**Kick-off: above-elbow myoelectric arm prosthesis**

Our clinics fit people who have lost a right arm above the elbow. Bought arms are slow to repair, so our workshop will build and service its own, about 20 a year. Parts and shop time should stay near €9,000 per arm.

**Fit.** The reference limb ends 127 mm above the elbow line. It measures 218 mm round at 40 mm above its end and 255 mm at 85 mm. Elbow line to wrist is 295 mm, to match the sound arm. The hand may be 210 mm long at most, and the whole arm 2.6 kg. It must take our stock electrodes (27 x 18 x 9.5 mm, over biceps and triceps), the 25 mm chest harness and chargers with a 5.5 x 2.1 mm plug.

**Elbow**
- Bends from straight to at least 120°, and can be fixed in steps of 15° or finer.
- When fixed, holds 11.3 kg in the hand with the forearm level.
- Raising the empty forearm asks no more than 1 N m of the wearer.
- With a flat battery, the other hand alone can free the elbow and fix it again.

**Turning**
- The forearm turns at least 75° inward and outward about the upper arm, and stays there with a 1 kg bottle in the hand.
- The wrist turns that bottle with its weight 80 mm off the forearm's line, and makes half a turn in under 3 s.

**Hand**
- Handle grip of 60 N, plus key and three-finger grips.
- Holding an object uses no drive current.
- A knocked finger must not cost us a drive.

**Supply.** 7.4 V, with at least 500 grips per charge.

**Use.** All-day wear, indoors and out. Sweat must not reach the electrics. No wet work.

**Design reasoning**

The elbow sets the scale of everything else. With the forearm level, 11.3 kg pulls with 111 N at a point 85 mm beyond the wrist, which is 380 mm from the elbow axis: 42 N m. Forearm and hand, about 1.5 kg centred at 200 mm, add 3 N m. I design for 45 N m. The 1 kg bottle with the same forearm asks only 3.7 + 3 = 6.7 N m.

**An elbow that holds 45 N m but need not lift it**

A powered elbow is the first option. It would need 6.7 N m to raise the bottle, over four times what a 28 mm gear motor of 125 g gives, and its gear train would still have to survive 45 N m. That costs mass and money. I choose a free-swinging elbow with a lock and a spring that carries the forearm's weight. The wearer swings the forearm up from the shoulder and locks it.

A stepless friction lock at 21 mm radius would need 45 / 0.021 / 0.15 = 14 kN of clamping force. A toothed lock needs almost none. A pawl with one square tooth drops into a notched drum. At 20.1 mm radius the tooth carries 2.24 kN, and the drum's lands, 1.9 mm thick at the root and 9.5 mm wide, see about 550 MPa in bending. The rounded root makes that some 700, and 42CrMo4, hardened and tempered, yields at about 900. Steps of 10° would thin the lands to 1.2 mm and more than double the stress, so the step is 12°, from 0 to 132°.

The tooth stands where a line from the pawl's pin touches the drum, so load in either direction neither lifts the pawl nor draws it in. A small gear motor turns a cam that lifts it, and the cam rests past dead centre without current. A loaded tooth rubs with some 340 N, far beyond that motor, so the wearer takes the load off before unlocking. A lever in the rear cover lifts the same pawl by hand and stays where it is put.

The lever can't fix the elbow while the motor's cam holds the pawl up, and a battery that fails at that moment would leave it there. So two 1 F capacitors hang under the elbow board, in series and charged to 5 V, and turn the cam down as soon as the supply drops. At their voltage the half turn takes about 0.9 s. Motor and controller draw 0.4 A at most, so 0.36 C takes the pair from 5 to 4.3 V. The controller lifts the cam only once they are charged.

The drum sits on a 12 mm square axle. Two 3 mm steel straps carry the moment into the forearm: 22.5 N m each on an 18 mm deep section, about 140 MPa. Twist and bending make some 150 MPa in the axle. Both steels yield above 300. The more heavily loaded of the two dry bushes, 18 x 8 mm, sees 1.4 kN, or 10 MPa. The frame is turned and milled from 7075.

The lift aid is a compression spring in the forearm, pulling a cord anchored on the elbow. A plain pulley would help most where nothing is needed, with the arm straight. So the spring's cord runs on an eccentric whose lever falls toward dead centre there. I estimate 3.0 N m of help at a right angle against 2.95 needed, and 1.8 against 2.3 at full bend. A hand wheel under the forearm sets the preload.

**Turning above and below**

The upper-arm turn is by hand, so it needs friction, not a motor. A collar bonded in the socket turns on an acetal washer, under a squeezed rubber ring and two clamp halves. Rubber sheet varies in thickness, so a shim chosen at assembly sets the squeeze. A screw with a nylon tip trims the friction. A pin in a curved track stops the turn at 90° each way, before the leads twist too far. At 45 N m the worst of the six M2.5 clamp screws carries about 0.3 kN, or 0.9 with prying about the clamp's heel, against 3 kN of proof load.

At the wrist the bottle asks 9.81 N x 0.08 m = 0.8 N m. The geared motor is rated at 1.5 N m and turns at 13 rpm. Its own shaft should not carry the hand: the full load makes 111 N x 92 mm = 10 N m at the joint. One crossed roller bearing, 8 mm wide, takes that (0.74 kN equivalent load, 3.83 kN rated) in less length than two spaced bearings.

**Five drives in one hand**

One motor for all the fingers would be cheaper, but the fingers could not close separately round an uneven object, and the thumb needs its own movement anyway. Motors in the fingers do not fit: motor and screw together are over 50 mm long, and the first segment is 35 mm between joints. So four 12 mm gear motors lie in the palm and one in the thumb. Each turns an M4 screw. Its 3.6° lead angle is below the friction angle, so a closed hand holds without drive current.

A finger motor's 0.042 N m gives about 115 N at the nut. With the link's slant it acts on 9 to 11.2 mm, which is 1.0 to 1.3 N m at the knuckle. A link bends the outer segment along with the first. That leaves about 11 N at the tip of a half-closed finger, and about 40 N where a handle lies 25 mm from the knuckle. Even with all 111 N of the payload on one finger there, its link pulls 320 N at most.

That link is the fuse. It is brass, with a waist of 0.9 x 1.5 mm, and parts at about 570 N. Its pin runs in a slot, so a finger knocked toward the palm simply folds. A fully open finger rests on solid stops. The thumb swings by hand between two detents, one for the key grip and one for the three-finger grip. A soft gaiter covers its root.

**Shells, socket and wiring**

Carbon lay-up would be stiffer, but every wearer's shape would need its own mould. At 20 a year I sinter the shells in PA12 and lacquer them: 3 mm for the socket, 2.5 mm for the forearm. At the socket's neck the rated moment gives about 3.5 MPa. Most metal parts are turned, milled or laser cut, with jigs and a few broaches as the only tooling. The rubber caps and the gaiter need moulds.

The limb sits in a sealed inner cup with a silicone liner and a suction valve. Two anchors take the harness. A foam strip closes the gap at the rim, so that sweat runs off outside. Two 2.2 Ah cells lie in the space below the limb.

Leads enter the elbow on the upper arm's axis, where they can twist. Two go on to the forearm in a loop that feeds the elbow's swing. The wrist turns endlessly, so supply and signals cross it on a four-way, 5 A slip ring. Five hand motors at 1 A set that figure.

Assembly runs from the elbow outward. Lock and axle go into the frame, then the covers, turntable and board. The lift aid goes into the forearm shell, and both slide onto the straps and are held by two tie screws. The wrist unit is bonded in, and the finished hand is held by two screws. The socket comes last. To reach the battery, the shoulder panel comes off, then the valve and the inner cup, eight screws in all. Two screws open the back of the hand.

**Check against the brief**

- Forearm length: met, 295 mm. Hand: met, about 190 mm of 210.
- Limb, electrodes, harness and charger: met by layout: limb room from 126.5 mm above the elbow line, 27 x 18 mm electrode frames, 26 mm webbing slots, 5.5 x 2.1 mm socket. The liner is 4% under the limb's girth, and its grip is to be tested on the wearer.
- Mass: my budget is 2.1 kg, perhaps 2.3 with every screw and lead, against 2.6. To be weighed.
- Elbow range and steps: met, -5 to 135°, locked every 12° up to 132° (asked: 120° and 15°).
- 11.3 kg held: met by calculation for lock, axle and straps. The rest of the path, from the cup to the fingers, is to be proof-loaded.
- Raising the forearm: estimated at 0.5 N m at worst before friction, against 1. To be tested.
- Flat battery: met by the lever if the elbow was locked when the supply failed. Met by calculation if it failed with the motor's cam raised: the half turn down takes 0.36 C, and the two capacitors still stand at 4.3 V after it, above the controller's 3.3. The elbow then locks at the next notch, and the lever frees and fixes it.
- Upper-arm turn: met, 90° each way against 75. Friction should be about 10 N m against 6.7. To be tested.
- Wrist: met, 1.5 N m against 0.8, and half a turn in 2.3 s against 3.
- Grip: about 160 N on a handle near the knuckles, but only some 45 N at four fingertips. The 60 N is to be tested on real handles. One held by the tips misses it: the clinics must name the thickest, or the finger drives need a third more torque.
- Key and three-finger grips: met by the two detents. Holding without drive current: met in the hand, 3.6° of lead against some 8° of friction angle. The wrist's planetary gear may turn back under the bottle: the maker must state its holding torque, or it needs a brake.
- Knocks: to be tested. The link should part at about 570 N, and the drive's thrust bearing is rated at 700 N, so each batch of brass needs a pull test. A half-closed finger forced backward parts its link at 50 to 57 N, and then needs a new brass link.
- Grips per charge: 5 A for 2.2 s is 3.1 mAh, so about 700 from 2.2 Ah, less standby current. But 500 leave 0.67 Ah, under 7 hours if standby draws 0.1 A. For all-day wear that current must be worked out and cut, or the cells enlarged. To be tested.
- Supply: met, 7.4 V.
- Sweat: the rim seal is to be tested in wear. The finger pivots are unsealed, which suits dry work only. Outdoors, rain may also enter by the elbow's beeper holes: the boards need a coating, not in the model yet.
- Cost: not costed. Parts and shop hours must be priced against the €9,000 before release. The unpowered elbow, the sintered shells and the laser-cut links serve it.

design.py (build123d, millimetres) builds the pieces and their assembly, and ends with product, the parts list, where each made piece names the folder of its shop programs. Its other words: bodies: what moves as one, the first standing still; joins: how the copies of a body hold; joints: a tree, each at 0 in the pose drawn; stops: copies that meet at the end of a range; loops: pins that close a linkage; couples: gears, screws, belts and cables; followers: pushed along until they touch; springs: their two ends; cables: drawn only; order: each copy with the way it comes from, and how far; show: about six seconds of the product at work; stands: false if it is held, hung or bolted down; mounted: what a wall, door or bench holds; slings: cloth or cord fast to two bodies; carries: the load of its use; yearly: how many are made in a year; spec: the ratings, loads, sizes and flows of such a product; drives: what moves each axis; tools: tool points with their payload. Part 1 of 4:

FILE: design.py
"""Right above-elbow myoelectric prosthesis: socket, locking elbow with lift aid, wrist rotator, five-motor hand."""

import math
from bisect import bisect
from functools import cache
from itertools import accumulate
from typing import NamedTuple

from build123d import *


# ---- Axes and pose
ELBOW_HEIGHT, LEAN = 281.5, 18
TURN_RANGE = 90
FLEX, FLEX_RANGE = 72, (-5, 135)
FOREARM_LENGTH, WRIST_DROP, ROLL = 295, 21, 128
CURL, CURL_RANGE = 57, (-5, 85)
SWING, SWING_TRAVEL = 78, 68
THUMB_SPREAD, SPREAD_RANGE = 24, (10, 52)

# ---- Socket. Rows: height above the elbow axis, back, front, outer side, inner side
SOCKET_TWIST = 30
SOCKET_ROWS = [(30, -36, 36, -36, 36), (43, -36, 38, -36, 36), (59, -40, 46, -39, 39), (82, -45, 58, -44, 44), (108, -50, 66, -49, 49),
               (139, -55, 71, -53, 53), (170, -58, 73, -54, 54), (196, -56, 71, -54, 54), (222, -51, 59, -52, 52), (248, -41, 57, -50, 50),
               (268, -34, 68, -49, 49), (282, -30, 73, -48, 48), (305, -28, 74, -46, 50), (331, -26, 74, -36, 58)]
SOCKET_WALL, PANEL_WALL, SEAM = 3, 2.5, 0.6
WING = [(-33, 284), (-21, 307), (-4, 322), (24, 329), (52, 323), (69, 309), (77, 290)]  # the cap's upper edge; it is open above, so that the limb goes straight in
BAND_R, BAND_TOP = 38, 43
NECK_BORE, NECK_TOP = 31.5, 45  # the wall is thickened inward above the collar
TONGUE = [(-74, 208), (-62, 182), (-44, 150), (-27, 135), (-10, 126), (11, 124), (29, 133), (41, 152), (48, 178), (53, 207), (61, 236)]
PANEL_BACK, CAP_FROM, LIP, LIP_TOP = -3, 223, 12, 205
TRIM = [(2, 345), (3, 290), (5, 252), (8, 220)]  # the opening for the shoulder
RIM_ROW, RIM_LAND, RIM_SEAL = SOCKET_ROWS[8], 5.5, (4, 6)  # the seal's land lies so far under the skin; the strip's thickness and width
PANEL_SCREWS = [(-35, 150), (23, 136), (41, 190), (-56, 184)]
LINER_ROWS = [(122, -38, 36, -43, 29), (195, -39, 45, -45.5, 38), (228, -39.5, 51, -46, 44), (242, -40.5, 53.5, -47.5, 49)]  # leans toward the shoulder
LINER_WALL, LINER_DOME, BRIM, SLEEVE_WALL, SLEEVE_LIP = 2.5, 34, 236, 2, (208, 216, 0.5)
SOCKET_MIDDLE, LINER_SCREWS = (6, 0), [(54, 204), (130, 204), (75, 138), (120, 138)]  # angle from the front, height; the first two hold the harness anchors
DOUBLER_WALL, DOUBLER_Z, DOUBLER_FROM = 6, (124, 215), 28  # the inner side's wall is doubled round those screws
LINER_SEAT, LINER_POST_R, LINER_POST_FOOT = 7.5, 8, (13, -38)  # the cup's posts end so far under the skin
WEBBING, ANCHOR_T, ANCHOR_REACH, ANCHOR_PAD = 25, 1.5, 12, 1.5
ELECTRODE, ELECTRODE_HEIGHT, ELECTRODE_ANGLES, ELECTRODE_LEG, ELECTRODE_SEAL, SEAL_SQUEEZE = (27, 18, 9.5), 178, (-22, 158), 3, 2, 0.4
CELL, CELL_GAP, CELL_PAD, TRAY_AT, TRAY_HEIGHT, TRAY_WALL = (34, 10, 56), 2, 3, (4, 0, 60), 40, 1.6
TRAY_SCREWS, TRAY_SEAT, TRAY_DRAIN = [(-33, -8), (40, -8)], 72, 3
PORTS = {"switch": (32, 112, 10), "jack": (55, 92, 8), "valve": (42, 146, 15)}  # angle from the front, height, bush; clear of the ribs
PORT_SINK, MANAGER, PLUG_ANGLE = 3.4, (30, 4, 16), -70
VALVE_SEAT, VALVE_BOSS, VALVE_THREAD, VALVE_BORE, VALVE_RING, VALVE_GLAND = -4.3, 18, (10, 1, 17), 2, (10, 1.5), (13.8, 1.15)

# ---- Turntable
DISC_R, DISC_Z, HUB_R, HUB_TOP, WELL_R, WELL_FLOOR = 33, (17, 20), 27.5, 26.5, 22.5, 21.5
COLLAR_R, COLLAR_Z, COLLAR_BORE, COLLAR_FLANGE = 35, (21, 38), 32.5, 4.8
COLLAR_TIP_R, COLLAR_TAPER_Z, COLLAR_GROOVE = 33.6, 33, 1.5
TRACK_R, TRACK_WIDTH, TRACK_DEPTH, TRACK_MIDDLE = 30.4, 3.4, 3, 200
FRICTION_SCREW_ANGLE, FRICTION_SCREW_Z, RING_GLUE = 55, 23.4, 0.2
FRICTION_RING, CLAMP_T, CLAMP_R, CLAMP_GAP, CLAMP_ANGLE, CLAMP_SCREW_R, CLAMP_SCREWS = 1.5, 3, 32, 3.5, 59, 25, (-60, 0, 60)
FRICTION_RING_BORE, FRICTION_RING_WIDTH = HUB_R + 0.2, 3.4  # narrower than its gland, so the squeezed rubber can spread
SHIM_T = 0.5
CLAMP_Z = HUB_TOP + SHIM_T
STANDOFFS, STANDOFF = [(6, -17), (6, 17)], 15
ELBOW_BOARD_R, ELBOW_BOARD_T, CABLE_WAY, RELIEF_HEIGHT = 24, 1.6, (17.5, 7), 8
BEEPER_AT, SOUND_WAY, SOUND_VENT = (-12.3, -6), 5, 2  # under the board; the holes below it in frame and rear cover
RESERVE, RESERVE_AT = (6.3, 12), [(-2, 17), (-9.5, 14.2)]  # the capacitors under the board, clear of pawl, cam and clamp
CABLE_BUSH, WRIST_WAY = (4.4, 5, 4.5), 16
GROMMET, GROMMET_HOLE, PLUG_SLOT = (4.8, 7, 4.5), 6.7, (3.2, 11)  # a plug passes the slot beside the grommet's hole
# Plugs: x, y, the direction in which the lead leaves, 1 on top or -1 underneath
ELBOW_PLUGS = {"battery": (-13, 0, 0, 1), "biceps": (11, -4, 180, 1), "triceps": (11, 4, 180, 1), "hand": (4, 5, 0, -1), "rotator": (8, -6, 0, -1), "lock": (-3, -17.5, 180, -1)}

# ---- Elbow. Rows: height, back, front, outer side, inner side, fullness
HOUSING_ROWS = [(-35, -36, 33, -29, 29, 2.8), (4, -38, 33, -31, 31, 2.5), (12, -37, 34, -34, 34, 2.1), (20.6, -35.5, 35.5, -35.5, 35.5, 2)]
HOUSING_DOME, HOUSING_WALL, HOUSING_SIDE, HOUSING_LINE = 29, 2, 29.7, 17.5
LINE = (0.8, 0.4)  # width and depth of the fine grooves round elbow and cuff
LUG_R, LUG_T, LUG_SCREW = 13.5, 5, (18, -9)
CHEEK_X, CHEEK_Y, CHEEK_Z, COVER_SCREW = 16, (15.2, 23.2), -16, (19, -11.5)
ANCHOR_BLOCK, ANCHOR_Z, CORD_Y = (25, 31, 4, 9), 12.5, -5  # the cord's anchor stands in line with the lift cam's groove
THIMBLE, THIMBLE_FLANGE, KEYHOLE = (3.1, 4.5, 4), (8, 0.8), [(ANCHOR_Z, 4.5), (5, 2)]  # the keyhole takes the cord's eye: height, radius
AXLE, AXLE_BAR, SQUARE_PLAY, JOURNAL_D, JOURNAL_PLAY, BUSH_D = 12, (12.5, 2.5), 0.02, 18, 0.05, 20
STOP_T, STOP_PIN, STOP_PIN_D = 2.5, (14.2, 45), 4
DRUM_R, DRUM_HUB, DRUM_WIDTH, DRUM_FILLET, LOCK_Y = 21, 20, 25, 0.8, (0, 9.5)
LOCK_STEP, TOOTH, TOOTH_DEPTH, NOTCH_PLAY = 12, 2, 1.8, 0.1
PAWL_AT, PAWL_PIN, PAWL_DEPTH, PAWL_LIFT, PAWL_TAIL, PAWL_HEEL = (-23.5, 11), (5, 30), 5.3, 10.5, (6.5, 30), (-27.5, 3)
PAWL_LUG, PAWL_SPRING_AT = (-19, 19.5, 6), (15, 3, 5.3)  # the lugs' front, side and underside; the spring's seat, along the pawl
PAWL_WIRE, PAWL_SPRING_D, PAWL_COILS, PAWL_FREE, PAWL_FITTED = 0.4, 4, 7, 13.5, 9.5
CAM_AT, CAM_D, CAM_OFFSET, CAM_T, CAM_TURN, HOLDER_SCREWS = (-2, 2.5, 27.6), 8, 1.3, 3.5, 180, [(7, -9.5), (7, -4)]
RELEASE_AT, RELEASE_Y, RELEASE_HUB, RELEASE_PIN, RELEASE_RING, RELEASE_GAP = (-32.6, 1.9), (1.5, 8), 3, (3, 20), (3, 1), 0.75
RELEASE_TAB, RELEASE_LOBE, RELEASE_THROW = (7, 140, 1.5), (3, -55, 3.5), 80  # each: distance from the pin, angle, radius
STRAP_Y, STRAP_T, STRAP_EYE, STRAP_Z, STRAP_END, STRAP_SCREWS = 30, 3, 12, (-22, -4), 96, [(57, -13), (73, -13)]

# ---- Forearm. Rows: distance from the elbow axis, outer side, inner side, back, front, fullness, widest line
FOREARM_ROWS = [(-12, -41, 41, -47, 30, (3, 2.3), -2), (8, -41.5, 41.5, -57, 30, (3, 2.3), -3), (45, -42, 42, -66, 28, (2.8, 2.2), -8),
                (90, -43, 43, -70, 26, (2.3, 2.2), -15), (130, -42, 42, -70, 25, 2.1, -20), (175, -39, 39, -66, 20, 2.1, -22),
                (220, -35, 35, -60, 15, 2, -22), (260, -31, 31, -54, 10, 2, -21), (292, -28, 28, -49, 7, 2, -21)]
FOREARM_WALL = 2.5
SCOOP = [(11, 11), (45, 12), (72, 14.3), (90, 16.8), (104, 19), (115, 22), (122, 26), (126, 34)]  # so that the socket clears it at full bend
SCOOP_TRIM = (80, 40, 28)  # an ellipse that blunts the scoop's end: its middle and half axes
BAND_ROOM = 1  # inside the scoop's rim, round the socket's band at full bend
HEEL = [(11, 11), (3, -10), (-2, -24), (-2, -38), (5, -54), (16, -68)]

# ---- Lift aid
LIFT_Z, LIFT_BLOCK, LIFT_CHEEK, LIFT_DECK, CORD_D, CORD_R = -46, 13, 20, (52, -11, -8.5), 2, 36  # the cord runs over the elbow's cover at CORD_R
LIFT_CAM_AT, LIFT_CAM_HALF, LIFT_CAM_ANGLE, CAM_PIVOT = (47, -40), 8.5, 208, (16, 4)
LIFT_DRUM_R, ECCENTRIC_R, ECCENTRICITY, CORD_ENDS = 20, 6, 4.5, (116, -74)  # radii to the middle of the cord
LIFT_CAM_TURN, LIFT_STROKE = 251, 28  # over the elbow's whole range
WHEEL_D, WHEEL_T, WHEEL_X, WHEEL_STEM, WHEEL_SEAT, WHEEL_OUT = 50, 7, 93, 24, 3.5, 3
WHEEL_THREAD, WHEEL_BORE, WHEEL_NUT, WHEEL_DISH, PISTON_BORE = (16, 1.5), 11.5, (24, 8), (23, 28, 1), 3
LIFT_TUBE, LIFT_BORE, LIFT_FEET, SPRING_WASHER = (118, 205), 22.8, [(66, -63.5), (135, -65.5)], (12, 24, 1.5)
LIFT_WIRE, LIFT_D, LIFT_COILS, LIFT_FREE, LIFT_FITTED = 2.6, 22, 16, 126, 78
PLUG, FOREARM_PLUG_AT = (18, 12, 6), (81, 19, LIFT_DECK[2])  # on the lift housing, where fingers reach it through the scoop

# ---- Wrist; lengths count back from the wrist face
WRIST_D, WRIST_LENGTH, WRIST_FLOOR, BEZEL_D, BEZEL_T, BEZEL_SCREW_R = 50, 30, 3, 52, 3, 22.8
BEZEL_GROOVE, BEZEL_GROOVE_R = (-2, -1), 25.5
BEARING, ROLLER_R, ROLLER_D, SLIP_RING, SLIP_RING_Z = (25, 41, 8), 16.35, 3, (12, 34, 10), -24.5
ROTATOR, ROTATOR_BOSS, ROTATOR_SHAFT, ROTATOR_SCREW_R, STATOR_SCREW_Z = (28, 56), (16, 2), (6, 16), 11, -19.5
KEY, KEY_SEAT, KEY_Z, BEARING_CLAMP = (2, 10), 1.2, 10, 0.1  # DIN 6885 A 2 x 2 x 10
SPIGOT_D, SPIGOT_END, PLUG_D, PLATE_D, PLATE_X = 22, 9.5, 8, 46, (1, 12)
COUPLING_X, COUPLING_ANGLES, PLATE_SCREW_R, PLATE_SCREW_ANGLES = 5.5, (135, 232), 16.5, (-12, -93, -162)

# ---- Palm. Rows: distance from the wrist face, little finger's side, thumb's side, palm, back, fullness, widest line
PALM_ROWS = [(1, -25.5, 25.5, -25.5, 25.5, 2, 0), (8, -26.5, 26, -25.5, 25.5, 2, 0), (17, -30.5, 29, -25, 25.5, 2.1, 2), (28, -34, 33, -22, 26.5, 2.3, 4),
             (44, -37, 38, -16, 28, (2.6, 3), 8), (62, -40, 41, -10, 31, (3, 4), 12), (92, -42, 42, -7, 33.5, (3.3, 4.5), 15)]
PALM_WALL, PALM_SEAM, CUFF_END, CUFF_LINE = 1.8, (1, 10.3), 18, 7
PALM_RIBS, RIB_PITCH, RIB_FROM = 7, 4.4, 49
BUTTON_AT, BUTTON_D = (34, 2), 14
FLOOR_Z, THUMB_WAY, COVER_POSTS = (-1, 2), (43, 2), [(66, 18), (60, -16.5)]
HAND_BOARD_Z, HAND_BOARD_T, BOARD_SCREWS = 19, 1.6, [(49, -15.8), (58, 17.8), (62, 1)]
HAND_PLUGS = {"little": (40.8, -13.5, -90, 1), "ring": (30, -5.2, 180, 1), "middle": (30, 7.2, 180, 1), "index": (47, 18, 90, 1), "wrist": (49.5, 1, 180, 1), "button": (64, -6.4, 180, 1),
              "thumb": (36.5, 1, 0, -1), "swing": (30, 1, 180, -1)}
HAND_BOARD = [(26, -11), (39, -20), (55, -20), (55, -11), (68, -11), (68, 13), (61.5, 13), (61.5, 22), (39, 22), (26, 13)]
REAR_WALL, REAR_STEPS = (12, 17.5), [(-20, 23, -10), (-5, 23, -22)]

# ---- Fingers: knuckle x, y, z, fan angle, length of the outer segment
FINGERS = {"little": (85, -30, 18, -10, 44), "ring": (91, -10, 21, -4, 54), "middle": (96, 10, 21, 1, 60), "index": (96, 30, 18, 7, 54)}
PLATE_FACES, GUIDE_BACK, MOTOR_LUG, LUG_WIDTH, FACET = (-13, -9), -19.5, (-43.5, -40), 11, 6.8  # behind the knuckle
MOUNT_WIDTH, MOUNT_Z, MOUNT_SCREW_Z, MOUNT_DOWEL_Z = 11, (-5, 9.5), 4.5, -1.5
PROXIMAL, FINGER_WIDTH, FORK, TIP_BEND = 35, 17, 11.6, 20
LINK_FOOT, LINK_HEAD, LINK_T, LINK_SLOT = (5.4, 4.5), (5, -5), 1.5, 1.8  # on the knuckle, on the outer segment
DRIVE_Z, DRIVE_PIN, DRIVE_PIN_D, FOLD_SLOT = -9.5, (9.5, -6), 3, 10
ROOF, ROOF_Z, TIP_HEEL = (11.5, 31.5), 5.4, (3.6, 7.6)  # the first segment's back, and the outer segment's heel that meets it
FUSE_LENGTH, FUSE_T, FUSE_WAIST, THUMB_WAIST, TOE = 11, 1.5, 0.9, 1.2, (2.4, -7.8)
NUT_FLATS, NUT_LENGTH, NUT_NOSE, NUT_THREAD, NUT_FORK = 7, 26, 2.5, 21, (1.7, 5.6)
GUIDE_FLATS, NUT_OVERRUN = 7.1, 0.6  # the broached hexagon that a nut slides in; how far it runs on once the finger lies on its stops
MOTOR, MOTOR_NOSE, LEAD_SCREW = (12, 26), (8, 0.75, 3.5), (4, 0.7, 20.5)
LOCK_MOTOR, LOCK_NOSE = (10, 19), (6, 0.5, 3.5)
PIVOT, PIVOT_HEAD, PIVOT_KNURL, PIVOT_DIMPLE, PIN = 3, (5.4, 0.8), 2, 2.2, 2
TIP_SEAM, SIDE_HOLE_D, TIP_HOLE_X = (0.6, 0.3), 2.2, 15
TIGHT, TIGHT_NYLON, BONDED = 0.02, 0.04, 0.06  # under a dowel in metal and in nylon; over a glued part
RETURN_WIRE, RETURN_R, RETURN_PITCH, RETURN_COILS, RETURN_LEG, RETURN_ROOM = 0.6, 2.6, 0.63, 10, 9, 3.7
RETURN_PRELOAD = 95  # degrees, with the finger open
RETURN_CRADLE = (-1.5, -3.1)  # the end and height of the floor that keeps the coil off the coupling link
PAD_ROWS, PAD_WALL, PAD_DOME = [(0, -6.6, 6.6, -5.9, 5.9, 2.4), (14, -6.1, 6.1, -5.3, 5.3, 2.3)], 1.3, 7

# ---- Thumb
POST, POST_D, BRACKET_X, BRACKET_WIDTH, FRONT_LUG = (13, -13), 4, (19.2, 34.8), 12, (35, 40, 4.5)
DETENT_R, DETENT_NOTCH, DETENT_PLATE, SWING_STOP, SWING_PIN, THUMB_ROOT = 11.5, 3.8, 1.5, 5, (3, 10), (21.5, -24)
DETENT_D, DETENT_L, DETENT_NOSE, DETENT_S, DETENT_SLOT, DETENT_DEEP = 8, 16, 4.5, 1.5, 1.2, 1.5  # ball plunger M8 x 16
SENSOR_AT, SENSOR, MAGNET = (24.5, 20.3), (3, 11), (3, 1)  # reports the thumb at the side
THUMB_JOINT, THUMB_DRIVE_Z, THUMB_WALL, THUMB_FORK, MOTOR_BUSH = (71, -4), -6, 26.5, (6.2, 8), (12.4, 10)
THUMB_CRANK, THUMB_LINK_FOOT, THUMB_LINK_HEAD, THUMB_TIP_BEND = (-8.8, -6), (4, 6), (-3, -6.5), 28
THUMB_PAD_AT, THUMB_PAD_ROWS = 13, [(0, -8.8, 8.8, -6.6, 6.6, 2.6), (14, -8.4, 8.4, -5.6, 6.2, 2.6)]
THUMB_ROWS = [(-7, -11, 11, -9, 8, 3.5), (14, -12, 12, -14, 11, 2.8), (30, -12.5, 12.5, -15, 10.5, 2.5), (50, -11.5, 11.5, -14.5, 8.5, 2.7), (66, -11, 11, -15.5, 6, 3.2), (79, -10.6, 10.6, -16, 4, 3.6)]
THUMB_RIBS, THUMB_GUIDE_FLATS = (33, 4.2, 6), 7.25
CRANK_PIN, BUSH_RELIEF = 18, (8.5, 5.8)  # the pin's ends stop the open thumb; the motor bush's counterbore
# Gaiter: a fold's inner x, z, its outer x, z, its two sides, and the angle by which it lags the thumb's swing
GAITER_FOLDS = [(48, 24, 4, 24, -12, 12, 20), (48, 6, 4, 6, -19, 13, 20), (47.5, -4, 4, -6, -20, 13, 16), (46.5, -10, 4, -17, -18, 13, 8), (45.5, -14.5, 4, -28, -16, 14, 2),
                (45.5, -17.5, 7.5, -36.5, -15, 15, 0), (46.2, -19.6, 17, -41.5, -15, 15, 0), (48.7, -21.3, 28.7, -46, -15.1, 15.1, 0), (52.3, -23.1, 39.8, -51.5, -15.2, 15.2, 0)]
GAITER_WALL, GAITER_SWELL, GAITER_MOUTH = 1, (0, 1.1, 1.4, 1.1), 31
GAITER_ROLL = [(0.8, 0.5), (2, 0.5), (2.7, 0.1), (3, -0.7)]  # the mouth's edge: beyond the last fold, outward
GAITER_BEAD, GAITER_LAP, GAITER_LEDGE = (13, 16, 0.6), 4.5, 1.3  # the bead's start and end along the thumb and its depth; the apron's glued margin and the wall under it
GAITER_APRON = (56, -1, -15, 18, 2)  # its front, its edge across the palm at wrist and front, the corner there, and its distance from the covers' seam


# ---- Features
X, Y, Z = Vector(1, 0, 0), Vector(0, 1, 0), Vector(0, 0, 1)
CUT, KEEP = Mode.SUBTRACT, Mode.INTERSECT
UPRIGHT = Plane((0, 0, 0), x_dir=Z, z_dir=Y)
COARSE = {2: 0.4, 2.5: 0.45, 3: 0.5, 4: 0.7, 8: 1.25}


def polar(r, angle):
    return r * math.cos(math.radians(angle)), r * math.sin(math.radians(angle))


def turned(point, angle):
    """A point (x, z) turned about Y."""
    c, s = polar(1, angle)
    return point[0] * c + point[1] * s, point[1] * c - point[0] * s


def xz(point, y=0):
    return point[0], y, point[1]


def on(place, *point):
    return (place * Pos(*point)).position


def way(place, direction):
    return on(place, *direction) - place.position


def facing(at, direction, x_dir=None):
    return Plane(at, x_dir=x_dir, z_dir=direction).location


def closed(spans):
    """A face from spans, each a point or the three points of an arc, joined by straight lines."""
    edges = []
    for span, following in zip(spans, spans[1:] + spans[:1]):
        if len(span) == 3:
            edges.append(Edge.make_three_point_arc(*span))
        if (span[-1] - following[0]).length > 1e-6:
            edges.append(Edge.make_line(span[-1], following[0]))
    return Face(Wire(edges))


def outline(*corners):
    """A polygon of corners (x, y) or (x, y, fillet radius)."""
    points, spans = [Vector(c[0], c[1]) for c in corners], []
    for k, (corner, p) in enumerate(zip(corners, points)):
        a, b = (points[k - 1] - p).normalized(), (points[(k + 1) % len(points)] - p).normalized()
        r, half = corner[2] if len(corner) > 2 else 0, math.radians(a.get_angle(b)) / 2
        spans.append([p + a * (r / math.tan(half)), p + (a + b).normalized() * (r / math.sin(half) - r), p + b * (r / math.tan(half))] if r else [p])
    return closed(spans)


def belt(*discs):
    """The outline that runs anticlockwise round discs (x, y, radius); a negative radius is a hollow."""
    normals = [math.atan2(b[1] - a[1], b[0] - a[0]) - math.acos((a[2] - b[2]) / math.dist(a[:2], b[:2])) for a, b in zip(discs, discs[1:] + discs[:1])]
    spans = []
    for k, (x, y, r) in enumerate(discs):
        sweep = (normals[k] - normals[k - 1]) % math.tau - math.tau * (r < 0)
        spans.append([Vector(x + r * math.cos(t := normals[k - 1] + f * sweep), y + r * math.sin(t)) for f in ((0, 0.5, 1) if r else (0,))])
    return closed(spans)


def oblong(x0, x1, y0, y1, r=0):
    return outline((x0, y0, r), (x1, y0, r), (x1, y1, r), (x0, y1, r))


def disc(r, x=0, y=0):
    return Face(Wire.make_circle(r, Plane((x, y, 0))))


def hexagon(flats, x=0, y=0):
    """Its corners point along Y."""
    return Pos(x, y) * outline(*(polar(flats / math.sqrt(3), 30 + 60 * k) for k in range(6)))


def curved(points, *corners):
    """A spline through points, closed by straight lines over corners."""
    line = [points[-1], *corners, points[0]]
    return Face(Wire([Edge.make_spline([Vector(p) for p in points]), *(Edge.make_line(a, b) for a, b in zip(line, line[1:]))]))


def prism(face, axis, low, high):
    """A sketch extruded along X (drawn in y, z), Y (drawn in x, z) or Z (drawn in x, y)."""
    plane, along = {"X": (Plane.YZ, X), "Y": (Plane.XZ, Y), "Z": (Plane.XY, Z)}[axis]
    return Solid.extrude(Pos(along * low) * (plane * face), along * (high - low))


def pad(face, axis, low, high, mode=Mode.ADD):
    add(prism(face, axis, low, high), mode=mode)


def block(x0, x1, y0, y1, z0, z1, mode=Mode.ADD):
    pad(oblong(*sorted((x0, x1)), *sorted((y0, y1))), "Z", z0, z1, mode)


def boss(at, along, d, length, mode=Mode.ADD):
    with Locations(facing(at, along)):
        Cylinder(d / 2, length, align=(Align.CENTER, Align.CENTER, Align.MIN), mode=mode)


def spin(profile, place=Location(), mode=Mode.ADD):
    """A profile of (radius, z) revolved about Z."""
    add(place * Solid.revolve(Plane.XZ * outline(*profile), 360, Axis.Z), mode=mode)


class Drilling(NamedTuple):
    """A hole of full diameter d to depth. kind: drill, ream or tap; sink: the diameter of its 90 degree mouth."""
    at: tuple
    along: tuple
    d: float
    depth: float
    kind: str = "drill"
    sink: float = 0
    fine: float = 0

    @property
    def pitch(self):
        return self.fine or COARSE.get(self.d, 0)

    @property
    def core(self):
        return {"drill": self.d, "ream": round(self.d - 0.2, 1), "tap": round(self.d - self.pitch, 2)}[self.kind]

    @property
    def core_depth(self):
        return self.depth + (1.6 * self.pitch if self.kind == "tap" else 0.6 * (self.kind == "ream"))

    @property
    def mouth(self):
        return self.sink or self.d + 0.6 * (self.kind != "drill")


def drill(holes):
    for h in holes:
        mouth = [(h.mouth / 2, 0), (h.d / 2, (h.mouth - h.d) / 2)] if h.mouth > h.d else [(h.d / 2, 0)]
        core = [(h.core / 2, h.depth), (h.core / 2, h.core_depth)] if h.core < h.d else []
        spin([(0, 0), *mouth, (h.d / 2, h.depth), *core, (0, h.core_depth + 0.3 * h.core)], facing(h.at, h.along), CUT)


# ---- Sculpted bodies
def cross_section(x, y0, y1, z0, z1, n, mid):
    """The outline across X at x. n: 2 an ellipse, 3 full, 6 nearly square, (above, below)."""
    y, half, edges = (y0 + y1) / 2, (y1 - y0) / 2, []
    for high, power in zip((z1 - mid, z0 - mid), n):
        turns = [k * math.pi / 200 for k in range(201)]
        rise = [abs(math.sin(t)) ** (2 / power) if 0 < k < 200 else 0 for k, t in enumerate(turns)]
        fine = [Vector(x, y + half * math.copysign(abs(math.cos(t)) ** (2 / power), math.cos(t)), mid + high * r) for t, r in zip(turns, rise)]
        run = [0, *accumulate((b - a).length for a, b in zip(fine, fine[1:]))]
        spots = [(bisect(run, s := run[-1] * k / 12) - 1, s) for k in range(1, 12)]
        points = [fine[0], *(fine[i] + (fine[i + 1] - fine[i]) * ((s - run[i]) / (run[i + 1] - run[i])) for i, s in spots), fine[-1]]
        ways = [Vector(0, 0, sign * high).normalized() * (run[-1] / 12) for sign in (1, -1)]
        edges.append(Edge.make_spline(points, ways, parameters=list(range(13)), scale=False))
    return Wire(edges)


def domed(row, depth):
    x, y0, y1, z0, z1, above, below, mid = row
    y = (y0 + y1) / 2
    return [(x + depth * (1 - math.sqrt(1 - f * f)), y + (y0 - y) * f, y + (y1 - y) * f, mid + (z0 - mid) * f, mid + (z1 - mid) * f, above, below, mid)
            for f in (0.12, 0.2, 0.3, 0.4, 0.5, 0.6, 0.7, 0.8, 0.87, 0.93, 0.97, 0.99, 1)]


def evened(rows, count):
    """Rows at even steps, on curves that pass through the given ones and never overshoot them."""
    steps = [math.hypot(b[0] - a[0], max(abs(v - u) for u, v in zip(a[1:5], b[1:5]))) for a, b in zip(rows, rows[1:])]
    rates = [[(v - u) / h for u, v in zip(a, b)] for a, b, h in zip(rows, rows[1:], steps)]
    slopes = [rates[0], *([2 * p * q / (p + q) if p * q > 0 else 0 for p, q in zip(a, b)] for a, b in zip(rates, rates[1:])), rates[-1]]
    out = []
    for i in range(count):
        s, k = i * sum(steps) / (count - 1), 0
        while k < len(steps) - 1 and s > steps[k]:
            s, k = s - steps[k], k + 1
        t, h = s / steps[k], steps[k]
        out.append([(1 + 2 * t) * (1 - t) ** 2 * a + t * (1 - t) ** 2 * h * p + t * t * (3 - 2 * t) * b + t * t * (t - 1) * h * q
                    for a, b, p, q in zip(rows[k], rows[k + 1], slopes[k], slopes[k + 1])])
    return out


def body(rows, wall=0.0, start=0, end=0, count=18, at=Plane.XY):
    """A smooth solid along X through rows; start and end are the depths of domes. With wall: the room inside, which runs past an open end."""
    rows = [(*r[:5], *(n if isinstance(n := r[5] if len(r) > 5 else 2, tuple) else (n, n)), r[6] if len(r) > 6 else (r[3] + r[4]) / 2) for r in rows]
    if wall:
        near = [(rows[max(k - 1, 0)], rows[min(k + 1, len(rows) - 1)]) for k in range(len(rows))]
        rows = [(r[0], *(r[i] + wall * math.hypot(1, (b[i] - a[i]) / (b[0] - a[0])) * (1 if i % 2 else -1) for i in range(1, 5)), *r[5:]) for r, (a, b) in zip(rows, near)]
    for sign, dome in ((1, start), (-1, end)):
        first, rest = (rows[0], rows[1:]) if sign > 0 else (rows[-1], rows[-2::-1])
        first = (first[0] + sign * (wall if dome else -bool(wall)), *first[1:])
        rows = ((domed(first, sign * (dome - wall)) if dome else [first]) + rest)[::sign]
    return Solid.make_loft([at * cross_section(*r[:5], r[5:7], r[7]) for r in evened(rows, count)])


def seat(skin, start, direction):
    """The place where a line from start first meets a skin, with Z pointing outward."""
    point, normal = min(skin.find_intersection_points(Axis(start, direction)), key=lambda hit: (hit[0] - Vector(start)).length)
    return facing(point, normal if normal.dot(Vector(direction)) < 0 else -normal)


def along(place, d, low, high, mode=Mode.ADD):
    """A round boss or hole on a place's Z axis."""
    boss(on(place, 0, 0, low), way(place, Z), d, high - low, mode)


# ---- Socket
LINER_FACES = (ANCHOR_PAD, ANCHOR_PAD, -0.4, -0.4)
RIM_Z_SPAN = (CAP_FROM - SEAM / 2 - RIM_SEAL[1], CAP_FROM - SEAM / 2)


@cache
def socket_skin(wall=0.0):
    return body(SOCKET_ROWS, wall, count=28, at=UPRIGHT)


@cache
def liner_skin(wall=0.0):
    return body(LINER_ROWS, wall, start=LINER_DOME, count=22, at=UPRIGHT)


def shoulder_opening():
    return prism(curved(TRIM, (80, TRIM[-1][1]), (80, TRIM[0][1])), "X", -90, 110)


def tongue(grow):
    """All that lies above the panel's lower edge, moved outward by grow."""
    line = Edge.make_spline([Vector(p) for p in TONGUE])
    points = [tuple(line.position_at(k / 12) + line.tangent_at(k / 12).cross(Z) * grow)[:2] for k in range(13)]
    return curved(points, (110, points[-1][1]), (110, 350), (-90, 350), (-90, points[0][1]))


def panel_zone(grow):
    return prism(tongue(grow), "Y", -80, PANEL_BACK + grow).fuse(prism(oblong(-95, 115, -85, 85), "Z", CAP_FROM - grow, 355))


@cache
def panel_seats():
    return [seat(socket_skin(), (x, -99, z), Y) for x, z in PANEL_SCREWS]


def round_socket(skin, angle, height):
    out = Vector(polar(1, angle))
    place = seat(skin, Vector(*SOCKET_MIDDLE, height) + out * 99, -out)
    return facing(place.position, normal := way(place, Z), Z - normal * normal.Z)


@cache
def liner_seats():
    return [round_socket(socket_skin(), *at) for at in LINER_SCREWS]


@cache
def port_seats():
    return {name: round_socket(socket_skin(), angle, z) * Pos(0, 0, -PORT_SINK) for name, (angle, z, _) in PORTS.items()}


def valve_seat():
    """The end of the inner socket's air tube, right behind the valve's hole in the outer socket."""
    return port_seats()["valve"] * Pos(0, 0, VALVE_SEAT)


def valve_hole():
    d, pitch, length = VALVE_THREAD
    return Drilling(on(valve_seat(), 0, 0, -VALVE_GLAND[1]), way(valve_seat(), -Z), d, length + 1, "tap", d, pitch)


@cache
def plug_seat():
    """The electrodes' plug lies right under the panel."""
    return round_socket(liner_skin(), PLUG_ANGLE, ELECTRODE_HEIGHT - 13) * Pos(0, 0, 0.3)


@cache
def electrode_seats():
    """Over biceps and triceps; X runs along the limb, and the contacts lie on z = 0."""
    return [round_socket(liner_skin(), a, ELECTRODE_HEIGHT) * Pos(0, 0, -LINER_WALL - SLEEVE_WALL - 0.5) for a in ELECTRODE_ANGLES]


def round_rim(depth):
    """The socket's outline at its rim, at a depth under the skin."""
    _, back, front, outer, inner = RIM_ROW
    return Face(Wire([Edge.make_ellipse((front - back) / 2 - depth, (inner - outer) / 2 - depth, Plane(((back + front) / 2, (outer + inner) / 2, 0)))]))


def round_electrode(margin=0):
    x, y = (size / 2 + margin for size in ELECTRODE[:2])
    return oblong(-x, x, -y, y, 3 + margin)


def make_outer_socket():
    low, high = COLLAR_Z
    neck = revolved([(NECK_BORE, high - 2), (NECK_BORE + 25, high - 2), (NECK_BORE + 25, NECK_TOP + 25), (NECK_BORE, NECK_TOP, 8)])
    with BuildPart() as part:
        add(socket_skin().cut(socket_skin(SOCKET_WALL)).cut(panel_zone(SEAM / 2)))
        # The lip under the panel's edge, with its insert bosses
        band = prism(tongue(LIP - 4), "Y", -80, -5).cut(prism(tongue(-LIP), "Y", -81, 0), prism(oblong(-99, 120, -99, 99), "Z", LIP_TOP, 360))
        add(socket_skin(PANEL_WALL + 0.25).cut(socket_skin(2 * PANEL_WALL + 0.25)) & band)
        add(neck & socket_skin(1.5))
        add(socket_skin(1.5).cut(socket_skin(DOUBLER_WALL)) & prism(oblong(DOUBLER_FROM, 80, *DOUBLER_Z, 8), "X", -90, 110))
        spin([(COLLAR_BORE, low), (BAND_R, low, 1), (BAND_R, BAND_TOP - 8, 12), (BAND_R - 3, BAND_TOP + 1), (COLLAR_BORE, BAND_TOP + 1)])
        spin([(0, 0), (COLLAR_R + RING_GLUE, 0), (COLLAR_R + RING_GLUE, COLLAR_TAPER_Z), (COLLAR_TIP_R + RING_GLUE, high, 1), (0, high)], mode=CUT)
        add(Rot(0, 0, FRICTION_SCREW_ANGLE - SOCKET_TWIST) * prism(oblong(-1.7, 1.7, 0, FRICTION_SCREW_Z + 1.7, 1.6), "X", 30, 40), mode=CUT)  # reaches the friction screw
        for place in panel_seats():
            along(place, 11, -10, -4.2)
            along(place, 9.4, -3.2, 0, CUT)
            along(place, 5, -11, 0, CUT)
        for place, face in zip(liner_seats(), LINER_FACES):
            along(place, 11, -4, face if face > 0 else -1.5)
            along(place, 2 * LINER_POST_R, -LINER_SEAT, -SOCKET_WALL)
            along(place, 8.4, face, 2, CUT)
            along(place, 4.5, -LINER_SEAT - 1, 2, CUT)
        for name, place in port_seats().items():
            along(place, 21, -3.8, PORT_SINK - 2)
            along(place, 16, 0, PORT_SINK + 2, CUT)
            along(place, PORTS[name][2] + 0.3, -6, 1, CUT)
        for x, y in TRAY_SCREWS:
            add(prism(oblong(*sorted((x - math.copysign(5, x), x + math.copysign(20, x))), y - 5, y + 5, 3), "Z", TRAY_SEAT - 10, TRAY_SEAT) & socket_skin(1.5))
            boss((x, y, TRAY_SEAT), -Z, 4, 6, CUT)
    return part.part


def make_shoulder_panel():
    with BuildPart() as part:
        add((socket_skin().cut(socket_skin(PANEL_WALL)) & panel_zone(-SEAM / 2)).cut(shoulder_opening()))
        pad(curved(WING, (90, 350), (-50, 350)), "Y", -70, 70, CUT)
        for place in panel_seats():
            along(place, 8.8, -3.2, -1.5)
            along(place, 8, -0.3, 2, CUT)
            along(place, 4.5, -4, 0, CUT)
    return part.part


def make_inner_socket():
    """An open cup with a flared brim."""
    length, _, high = ELECTRODE
    with BuildPart() as part:
        add(liner_skin())
        pad(round_rim(RIM_LAND), "Z", *RIM_Z_SPAN)
        add(plug_seat() * prism(oblong(-PLUG[0] / 2, PLUG[0] / 2, -PLUG[1] / 2, PLUG[1] / 2), "Z", -2, 0))
        for place in liner_seats():
            spin([(0, LINER_POST_FOOT[1]), LINER_POST_FOOT, (LINER_POST_R, -LINER_SEAT), (0, -LINER_SEAT)], place)
        for place in electrode_seats():
            for shape in (round_electrode(ELECTRODE_SEAL + 1.5), oblong(-length / 2 - 7.5, length / 2 + 7.5, -4, 4, 2)):
                add(place * prism(shape, "Z", -1, high - 2))
        spin([(0, -36), (VALVE_BOSS / 2 - 2, -36), (VALVE_BOSS / 2, -12), (VALVE_BOSS / 2, -0.5), (VALVE_BOSS / 2 - 0.5, 0), (0, 0)], valve_seat())
        add(liner_skin(LINER_WALL), mode=CUT)
        block(-70, 70, -70, 70, BRIM, 300, CUT)
        along(valve_seat(), VALVE_BORE + 1, -38, 0, CUT)
        along(valve_seat(), VALVE_GLAND[0], -VALVE_GLAND[1], 0, CUT)
        drill([valve_hole()._replace(kind="drill", d=valve_hole().core, depth=valve_hole().core_depth)])  # printed at the core size, then tapped
        for place in liner_seats():
            along(place, 5, -LINER_SEAT - 7, 1 - LINER_SEAT, CUT)
        for place in electrode_seats():
            add(place * prism(round_electrode(ELECTRODE_SEAL - SEAL_SQUEEZE), "Z", -4, high), mode=CUT)
            add(place * prism(oblong(SEAL_SQUEEZE - ELECTRODE_LEG / 2, ELECTRODE_LEG / 2 - SEAL_SQUEEZE, 4, high), "X", -length / 2 - 6, length / 2 + 6), mode=CUT)
    return part.part


def make_limb_liner():
    """Rolled onto the limb; its lip seals in the inner socket, and its edge stands above the hard brim. The fitter cuts the electrodes' windows.

    The room inside is 4% under the limb: 210 mm round 40 mm above its end, 219 at the electrodes and 245 at the lip, for a limb of 218, 228 and 255.
    """
    low, high, proud = SLEEVE_LIP
    with BuildPart() as part:
        add(liner_skin(LINER_WALL))
        add(liner_skin(LINER_WALL - proud) & prism(oblong(-70, 70, -70, 70), "Z", low, high))
        add(liner_skin(LINER_WALL + SLEEVE_WALL), mode=CUT)
        for place in electrode_seats():
            add(place * prism(round_electrode(ELECTRODE_SEAL + 0.5), "Z", -4, 6), mode=CUT)
    return part.part


def make_rim_seal():
    """Shuts the gap round the cup flush with the rim, so that sweat runs off outside. The socket squeezes it by 38%, the panel by 25%."""
    with BuildPart() as part:
        pad(round_rim(RIM_LAND - RIM_SEAL[0]), "Z", *RIM_Z_SPAN)
        pad(round_rim(RIM_LAND), "Z", *RIM_Z_SPAN, CUT)
    return part.part


def make_harness_anchor():
    """Takes the 25 mm webbing of the wearer's chest harness, which carries what suction does not."""
    half = WEBBING / 2 + 0.5
    with BuildPart() as part:
        with BuildSketch():
            add(belt((0, 0, 5.5), (ANCHOR_REACH, 2 - half, 5), (ANCHOR_REACH, half - 2, 5)))
            Circle(2.2, mode=CUT)
            with Locations((ANCHOR_REACH, 0)):
                SlotOverall(2 * half, 3.5, rotation=90, mode=CUT)
        extrude(amount=ANCHOR_T)
    return part.part


def make_battery_tray():
    half_x, half_y, (x0, y0, z0) = CELL[0] / 2 + 0.4, CELL[1] + CELL_GAP / 2, TRAY_AT
    with BuildPart() as part:
        pad(oblong(-half_x - TRAY_WALL, half_x + TRAY_WALL, -half_y - TRAY_WALL, half_y + TRAY_WALL, 2.5), "Z", -TRAY_WALL, TRAY_HEIGHT)
        pad(belt(*((x - x0, y - y0, 4.5) for x, y in TRAY_SCREWS)), "Z", TRAY_SEAT - z0, TRAY_SEAT - z0 + 3)
        block(-half_x, half_x, -half_y, half_y, 0, TRAY_HEIGHT, CUT)
        pad(oblong(-9, 9, TRAY_HEIGHT - 20, TRAY_HEIGHT + 9, 6), "Y", -20, 20, CUT)
        for x, y in TRAY_SCREWS:
            boss((x - x0, y - y0, 0), Z, 3.4, TRAY_HEIGHT, CUT)
        pad(oblong(-TRAY_DRAIN, TRAY_DRAIN, 0, TRAY_DRAIN), "X", -half_x - TRAY_WALL, half_x + TRAY_WALL, CUT)
    return part.part


def make_battery_bridge():
    """Keeps the cells in their tray, under the tray's screws."""
    (left, y), (right, _), foot, top = *TRAY_SCREWS, TRAY_SEAT + 3, TRAY_AT[2] + CELL[2] + 0.3
    x0, x1 = (TRAY_AT[0] + s * (CELL[0] / 2 + TRAY_WALL + 0.8) for s in (-1, 1))
    with BuildPart() as part:
        pad(outline((left - 4, foot), (x0, foot), (x0, top), (x1, top), (x1, foot), (right + 4, foot), (right + 4, foot + 2), (x1 + 2, foot + 2, 3), (x1 + 2, top + 2, 2),
                    (x0 - 2, top + 2, 2), (x0 - 2, foot + 2, 3), (left - 4, foot + 2)), "Y", y - 4, y + 4)
        pad(oblong(TRAY_AT[0] - 1, TRAY_AT[0] + 8, y, CELL[1] - 1, 2), "Z", top, top + 2)
        for x, y in TRAY_SCREWS:
            boss((x, y, foot), Z, 3.4, 2, CUT)
    return part.part


def make_cell_pad():
    """Squeezed by a third between the cells, whose swelling it takes up."""
    with BuildPart() as part:
        pad(oblong(-CELL[0] / 2, CELL[0] / 2, -CELL[2] / 2, CELL[2] / 2, 3), "Z", 0, CELL_PAD)
    return part.part


# ---- Turntable
COLLAR_GROOVES = [COLLAR_Z[0] + 4 + 2 * COLLAR_GROOVE * k for k in range(3)]
COLLAR_PROFILE = [(HUB_R + 0.04, COLLAR_Z[0] + 0.5), (HUB_R + 0.54, COLLAR_Z[0]), (COLLAR_R, COLLAR_Z[0]), (COLLAR_R, COLLAR_TAPER_Z), (COLLAR_TIP_R + 0.1, COLLAR_Z[1] - 0.6),
                  (COLLAR_TIP_R - 0.5, COLLAR_Z[1]), (COLLAR_BORE, COLLAR_Z[1]), (COLLAR_BORE, COLLAR_Z[0] + COLLAR_FLANGE), (HUB_R + 0.04, COLLAR_Z[0] + COLLAR_FLANGE)]
TRACK_ANGLE = TURN_RANGE - math.degrees((TRACK_WIDTH - 3) / 2 / TRACK_R)
FRICTION_SCREW_HOLE = Drilling((*polar(COLLAR_R, FRICTION_SCREW_ANGLE), FRICTION_SCREW_Z), -Vector(polar(1, FRICTION_SCREW_ANGLE)), 3, 8.6, "tap")


def make_collar():
    """It tapers out inside the socket's neck; the stop pin runs in the track under its flange."""
    with BuildPart() as part:
        spin(COLLAR_PROFILE)
        for z in COLLAR_GROOVES:
            spin([(COLLAR_R - 0.8, z), (COLLAR_R + 1, z), (COLLAR_R + 1, z + COLLAR_GROOVE), (COLLAR_R - 0.8, z + COLLAR_GROOVE)], mode=CUT)
        with BuildSketch(Plane.XY.offset(COLLAR_Z[0])):
            with BuildLine():
                track = CenterArc((0, 0), TRACK_R, TRACK_MIDDLE - TRACK_ANGLE, 2 * TRACK_ANGLE)
            SlotArc(track, TRACK_WIDTH)
        extrude(amount=TRACK_DEPTH, mode=CUT)
        drill([FRICTION_SCREW_HOLE])
    return part.part


def make_thrust_washer():
    with BuildPart() as part:
        with BuildSketch():
            Circle(DISC_R)
            Circle(HUB_R + 0.15, mode=CUT)
            with Locations(polar(TRACK_R, TRACK_MIDDLE)):
                Circle(1.6, mode=CUT)
        extrude(amount=COLLAR_Z[0] - DISC_Z[1])
    return part.part


def make_friction_ring():
    """Greased and squeezed by a fifth, it holds about 10 N m; the friction screw adds up to 2.5."""
    with BuildPart() as part:
        with BuildSketch():
            Circle(FRICTION_RING_BORE + FRICTION_RING_WIDTH)
            Circle(FRICTION_RING_BORE, mode=CUT)
        extrude(amount=FRICTION_RING)
    return part.part


CLAMP_HOLES = [Drilling((*polar(CLAMP_SCREW_R, a), CLAMP_T), -Z, 2.7, CLAMP_T) for a in CLAMP_SCREWS]


def make_clamp_half():
    with BuildPart() as part:
        with BuildSketch():
            Circle(CLAMP_R)
            Circle(WELL_R - 1, mode=CUT)
            split(bisect_by=Plane.YZ.offset(CLAMP_GAP))
        extrude(amount=CLAMP_T)
        drill(CLAMP_HOLES)
    return part.part


def make_clamp_shim():
    """Chosen at assembly from 0.1 to 1.0 thick, so that the friction ring is squeezed by 0.3 whatever its sheet measures."""
    with BuildPart() as part:
        with BuildSketch():
            Circle(HUB_R)
            Circle(WELL_R, mode=CUT)
            with Locations(*(polar(CLAMP_SCREW_R, half + a) for half in (0, 180) for a in CLAMP_SCREWS)):
                Circle(1.4, mode=CUT)
        extrude(amount=SHIM_T)
    return part.part


def make_elbow_board():
    with BuildPart() as part:
        with BuildSketch():
            Circle(ELBOW_BOARD_R)
            with Locations(*STANDOFFS):
                Circle(1.6, mode=CUT)
        extrude(amount=ELBOW_BOARD_T)
    return part.part


def make_relief_disc():
    r = ELBOW_BOARD_R + 2
    with BuildPart() as part:
        spin([(4, RELIEF_HEIGHT), (r - 1.6, RELIEF_HEIGHT), (r - 1.6, -1), (r, -1), (r, RELIEF_HEIGHT + 1.6, 1.5), (6, RELIEF_HEIGHT + 1.6, 1), (6, RELIEF_HEIGHT + 4), (4, RELIEF_HEIGHT + 4, 1)])
        for x, y in STANDOFFS:
            boss((x, y, 0), Z, 6.5, RELIEF_HEIGHT)
            boss((x, y, 0), Z, 3.4, RELIEF_HEIGHT + 2, CUT)
    return part.part


# ---- Elbow
CLAMP_PLACES = [Pos(0, 0, CLAMP_Z) * Rot(0, 0, CLAMP_ANGLE + a) for a in (0, 180)]
FRAME_TOP_HOLES = [*(Drilling(on(place, *polar(CLAMP_SCREW_R, a), -SHIM_T), -Z, 2.5, 5.8, "tap") for place in CLAMP_PLACES for a in CLAMP_SCREWS),
                   *(Drilling((x, y, WELL_FLOOR), -Z, 3, 7, "tap") for x, y in STANDOFFS),
                   *(Drilling((x, y, WELL_FLOOR), -Z, 2.5, 5.5, "tap") for x, y in HOLDER_SCREWS), Drilling((*CABLE_WAY, WELL_FLOOR), -Z, GROMMET_HOLE, 5),
                   Drilling((*BEEPER_AT, WELL_FLOOR), -Z, SOUND_WAY, 5)]

TRACK_PIN_HOLE = Drilling((*polar(TRACK_R, TRACK_MIDDLE), DISC_Z[1]), -Z, 3 - TIGHT, DISC_Z[1] - PAWL_LUG[2] + 0.5, "ream")
BUSH_BORE = Drilling((0, -CHEEK_Y[1], 0), Y, BUSH_D, 2 * CHEEK_Y[1] + 1, "ream", BUSH_D + 1)
STOP_PIN_HOLES = [Drilling(xz(polar(*STOP_PIN), s * CHEEK_Y[1]), Y * -s, STOP_PIN_D - TIGHT, 9, "ream") for s in (1, -1)]
PAWL_PIN_HOLE = Drilling(xz(PAWL_AT, PAWL_LUG[1]), -Y, PAWL_PIN[0] - TIGHT, 2 * PAWL_LUG[1] + 0.5, "ream")
FRAME_EDGE_HOLES = [*(Drilling((s * CHEEK_X, t * COVER_SCREW[0], COVER_SCREW[1]), X * -s, 3, 6.8, "tap") for s in (1, -1) for t in (1, -1)),
                    Drilling((ANCHOR_BLOCK[1], CORD_Y, ANCHOR_Z), -X, 3, 8, "tap")]
LOCK_GAP = (LOCK_Y[0] - 0.3, LOCK_Y[1] + 0.3)
LOCK_WINDOW, FRAME_SLOT = (-22.6, 13, *LOCK_GAP, 1.6), [CABLE_WAY, (CABLE_WAY[0], CABLE_WAY[1] - PLUG_SLOT[1])]


def make_elbow_frame():
    (x0, x1, half, low), (front, side, under), (inner, outer) = ANCHOR_BLOCK, PAWL_LUG, CHEEK_Y
    with BuildPart() as part:
        boss((0, 0, DISC_Z[0]), Z, 2 * DISC_R, DISC_Z[1] - DISC_Z[0])
        boss((0, 0, DISC_Z[1]), Z, 2 * HUB_R, HUB_TOP - DISC_Z[1])
        boss((0, 0, WELL_FLOOR), Z, 2 * WELL_R, 9, CUT)
        for s, gap in zip((-1, 1), LOCK_GAP):
            pad(oblong(-CHEEK_X, CHEEK_X, *sorted((s * inner, s * outer)), 1), "Z", CHEEK_Z, DISC_Z[0])
            lug = [(0, s * outer), (-CHEEK_X, s * outer), (-CHEEK_X, s * side, 3.2), (-40, s * side), (-40, gap), (front, gap, 1), (front, s * inner, 3.2), (0, s * inner)]
            pad((outline(*lug[::s]) & disc(DISC_R - 0.3)).face(), "Z", under, DISC_Z[0])
        pad(Pos(0, CORD_Y) * outline((x0, -half, 3.5), (x1, -half, 1), (x1, half, 1), (x0, half, 3.5)), "Z", low, DISC_Z[0])
        pad(oblong(*LOCK_WINDOW), "Z", DISC_Z[0], HUB_TOP, CUT)
        pad(belt(*((x, y, PLUG_SLOT[0] / 2) for x, y in FRAME_SLOT)), "Z", DISC_Z[0], WELL_FLOOR, CUT)
        drill([*FRAME_TOP_HOLES, TRACK_PIN_HOLE, BUSH_BORE, *STOP_PIN_HOLES, PAWL_PIN_HOLE, *FRAME_EDGE_HOLES])
    return part.part


RELEASE_PIN_END = RELEASE_Y[0] - 5.5
RELEASE_PIN_HOLE = Drilling(xz(RELEASE_AT, 24), -Y, RELEASE_PIN[0] - TIGHT_NYLON, 24 - RELEASE_PIN_END, "ream")
RELEASE_BORE = Drilling((0, RELEASE_Y[1], 0), -Y, RELEASE_PIN[0] + 0.1, RELEASE_Y[1], "ream")


@cache
def housing_skin(wall=0.0):
    return body(HOUSING_ROWS, wall, start=HOUSING_DOME, count=20, at=UPRIGHT)


@cache
def housing():
    """Both elbow covers in one, flattened at the sides where the straps swing."""
    def sides(grow):
        field = belt((0, 0, LUG_R + 0.8 + grow), (-25, -45, grow), (50, -45, grow), (50, 15, grow))
        return [prism(field, "Y", s * (HOUSING_SIDE - grow), s * 45) for s in (1, -1)]
    outer, room = housing_skin(), housing_skin(HOUSING_WALL)
    with BuildPart() as part:
        add(outer.cut(*sides(0)))
        add(prism(oblong(-50, 50, -50, 50), "Z", HOUSING_LINE, HOUSING_LINE + LINE[0]).cut(housing_skin(LINE[1])), mode=CUT)
        bosses = [prism(disc(4.3, t * COVER_SCREW[0], COVER_SCREW[1]), "X", s * CHEEK_X, s * 45) for s in (1, -1) for t in (1, -1)]
        add(room.cut(*sides(HOUSING_WALL - 0.3), *bosses), mode=CUT)
        boss((0, 0, DISC_Z[0] - 0.3), Z, 2 * DISC_R + 0.6, 6, CUT)
        boss((0, -40, 0), Y, BUSH_D + 1, 80, CUT)
        for s in (1, -1):
            for t in (1, -1):
                boss((s * CHEEK_X, t * COVER_SCREW[0], COVER_SCREW[1]), X * s, 3.4, 4, CUT)
                boss((s * (CHEEK_X + 4), t * COVER_SCREW[0], COVER_SCREW[1]), X * s, 6.2, 30, CUT)
    return part.part


def make_front_cover():
    _, front, half, low = ANCHOR_BLOCK
    with BuildPart() as part:
        add(housing())
        block(-50, -5.8, -50, 50, -50, 50, CUT)
        block(-7, 0.2, -50, 50, -BUSH_D / 2 - 3, 50, CUT)
        pad(oblong(CORD_Y - half - 0.4, CORD_Y + half + 0.4, low - 0.4, DISC_Z[0], 1), "X", 20, front + 0.3, CUT)
        pad(belt(*((CORD_Y, z, r) for z, r in KEYHOLE)), "X", 20, 40, CUT)
        pad(oblong(-12, 24, 5, 13, 3.9), "Z", -40, -20, CUT)  # the cables' way to the forearm, open to the seam
    return part.part


def make_rear_cover():
    """Two lugs inside carry the release lever, and the ends of its slot stop it."""
    (x, z), (near, far), (reach, angle, r) = RELEASE_AT, RELEASE_Y, RELEASE_TAB
    slot = Pos(x, z) * belt((0, 0, r), *((*polar(2 * reach, angle + turn), r) for turn in (0, RELEASE_THROW)))
    lugs = prism(belt((x, z, RELEASE_HUB + 0.5), (x - 9, z, RELEASE_HUB + 0.5)), "Y", RELEASE_PIN_END - 1.5, 25) & housing_skin(HOUSING_WALL / 2)
    with BuildPart() as part:
        add(housing())
        add(lugs)
        block(-0.2, 50, -50, 50, -50, 50, CUT)
        block(-6.2, 0, -50, 50, -50, -BUSH_D / 2 - 2.6, CUT)
        for room in (slot, disc(RELEASE_HUB + 0.4, x, z), oblong(x - 2, x + 9, z - 3.8, z + 3.8)):
            pad(room, "Y", near, far + RELEASE_GAP, CUT)
        for k in (-1, 0, 1):  # the beeper sounds through these
            boss((BEEPER_AT[0], BEEPER_AT[1] + 2 * k * SOUND_VENT, 0), -Z, SOUND_VENT, 40, CUT)
        drill([RELEASE_PIN_HOLE])
    return part.part


def make_release_lever():
    """Flicked down, its lobe lifts the pawl by the heel and rests past centre, so the elbow stays free without power and the hand is free for the forearm.

    Flicked up, it lets the pawl lock again and stands clear of it; the O-ring beside it, squeezed by a quarter, keeps it there.
    """
    (reach, angle, r), (offset, lobe_angle, lobe_r) = RELEASE_TAB, RELEASE_LOBE
    with BuildPart() as part:
        pad(belt((0, 0, RELEASE_HUB), (*polar(offset, lobe_angle), lobe_r)), "Y", *RELEASE_Y)
        pad(belt((0, 0, r), (*polar(reach, angle), r)), "Y", *RELEASE_Y)
        drill([RELEASE_BORE])
    return part.part


def square(play=0.0):
    return oblong(*(-AXLE / 2 - play, AXLE / 2 + play) * 2, 1)


AXLE_HALF, BUSH_Y = STRAP_Y + STRAP_T - 0.3, DRUM_WIDTH / 2 + STOP_T
AXLE_HOLES = [Drilling((0, 0, s * AXLE_HALF), Z * -s, 4, 10, "tap") for s in (1, -1)]


def make_axle():
    bar, corner = AXLE_BAR
    with BuildPart() as part:
        with BuildSketch():
            RectangleRounded(bar, bar, corner)
            Rectangle(AXLE - SQUARE_PLAY, AXLE - SQUARE_PLAY, mode=KEEP)
        extrude(amount=AXLE_HALF, both=True)
        drill(AXLE_HOLES)
    return part.part


def make_axle_sleeve():
    """The round journal that runs in the frame's dry bush."""
    with BuildPart() as part:
        boss((0, 0, 0), Z, JOURNAL_D - JOURNAL_PLAY, STRAP_Y - BUSH_Y)
        chamfer(part.edges().filter_by(GeomType.CIRCLE), 0.3)
        pad(square(), "Z", 0, STRAP_Y, CUT)
    return part.part


# The tooth stands where a line from the pawl's pin touches the drum, so that a load in either direction neither lifts nor draws the pawl
TOOTH_ANGLE = math.degrees(math.atan2(PAWL_AT[1], PAWL_AT[0]) - math.acos((DRUM_R - TOOTH_DEPTH / 2) / math.hypot(*PAWL_AT)))
DRUM_NOTCHES = [[polar(r, TOOTH_ANGLE + 90 - flex) for r in (DRUM_R + 2, DRUM_R - TOOTH_DEPTH - 0.2)] for flex in range(0, FLEX_RANGE[1], LOCK_STEP)]
RIM_Z = [DRUM_WIDTH / 2 - y for y in LOCK_Y[::-1]]
DRUM_PROFILE = [(0, 0), (DRUM_HUB / 2, 0), (DRUM_HUB / 2, RIM_Z[0], DRUM_FILLET), (DRUM_R, RIM_Z[0]), (DRUM_R, RIM_Z[1]), (DRUM_HUB / 2, RIM_Z[1], DRUM_FILLET),
                (DRUM_HUB / 2, DRUM_WIDTH), (0, DRUM_WIDTH)]


def make_lock_drum():
    with BuildPart() as part:
        spin(DRUM_PROFILE)
        for ends in DRUM_NOTCHES:
            pad(belt(*((x, y, (TOOTH + NOTCH_PLAY) / 2) for x, y in ends)), "Z", *RIM_Z, CUT)
        pad(square(), "Z", 0, DRUM_WIDTH, CUT)
    return part.part


PAWL_SEAT = Pos(xz(PAWL_AT)) * Rot(0, 90 - TOOTH_ANGLE, 0) * Pos(PAWL_SPRING_AT)
PAWL_BORE = Drilling(xz(PAWL_AT, LOCK_Y[0]), Y, PAWL_PIN[0] + 0.04, LOCK_Y[1] + 0.5, "ream")
SPRING_POCKETS = [Drilling(on(PAWL_SEAT, 0, 0, end + 2 * s), way(PAWL_SEAT, Z * -s), PAWL_SPRING_D + 0.2, 1.95) for end, s in ((0, 1), (PAWL_FITTED, -1))]


def by_tooth(across, r):
    """A point (x, z) at r along the tooth's radius, and across it toward the front."""
    return turned((across, r), 90 - TOOTH_ANGLE)
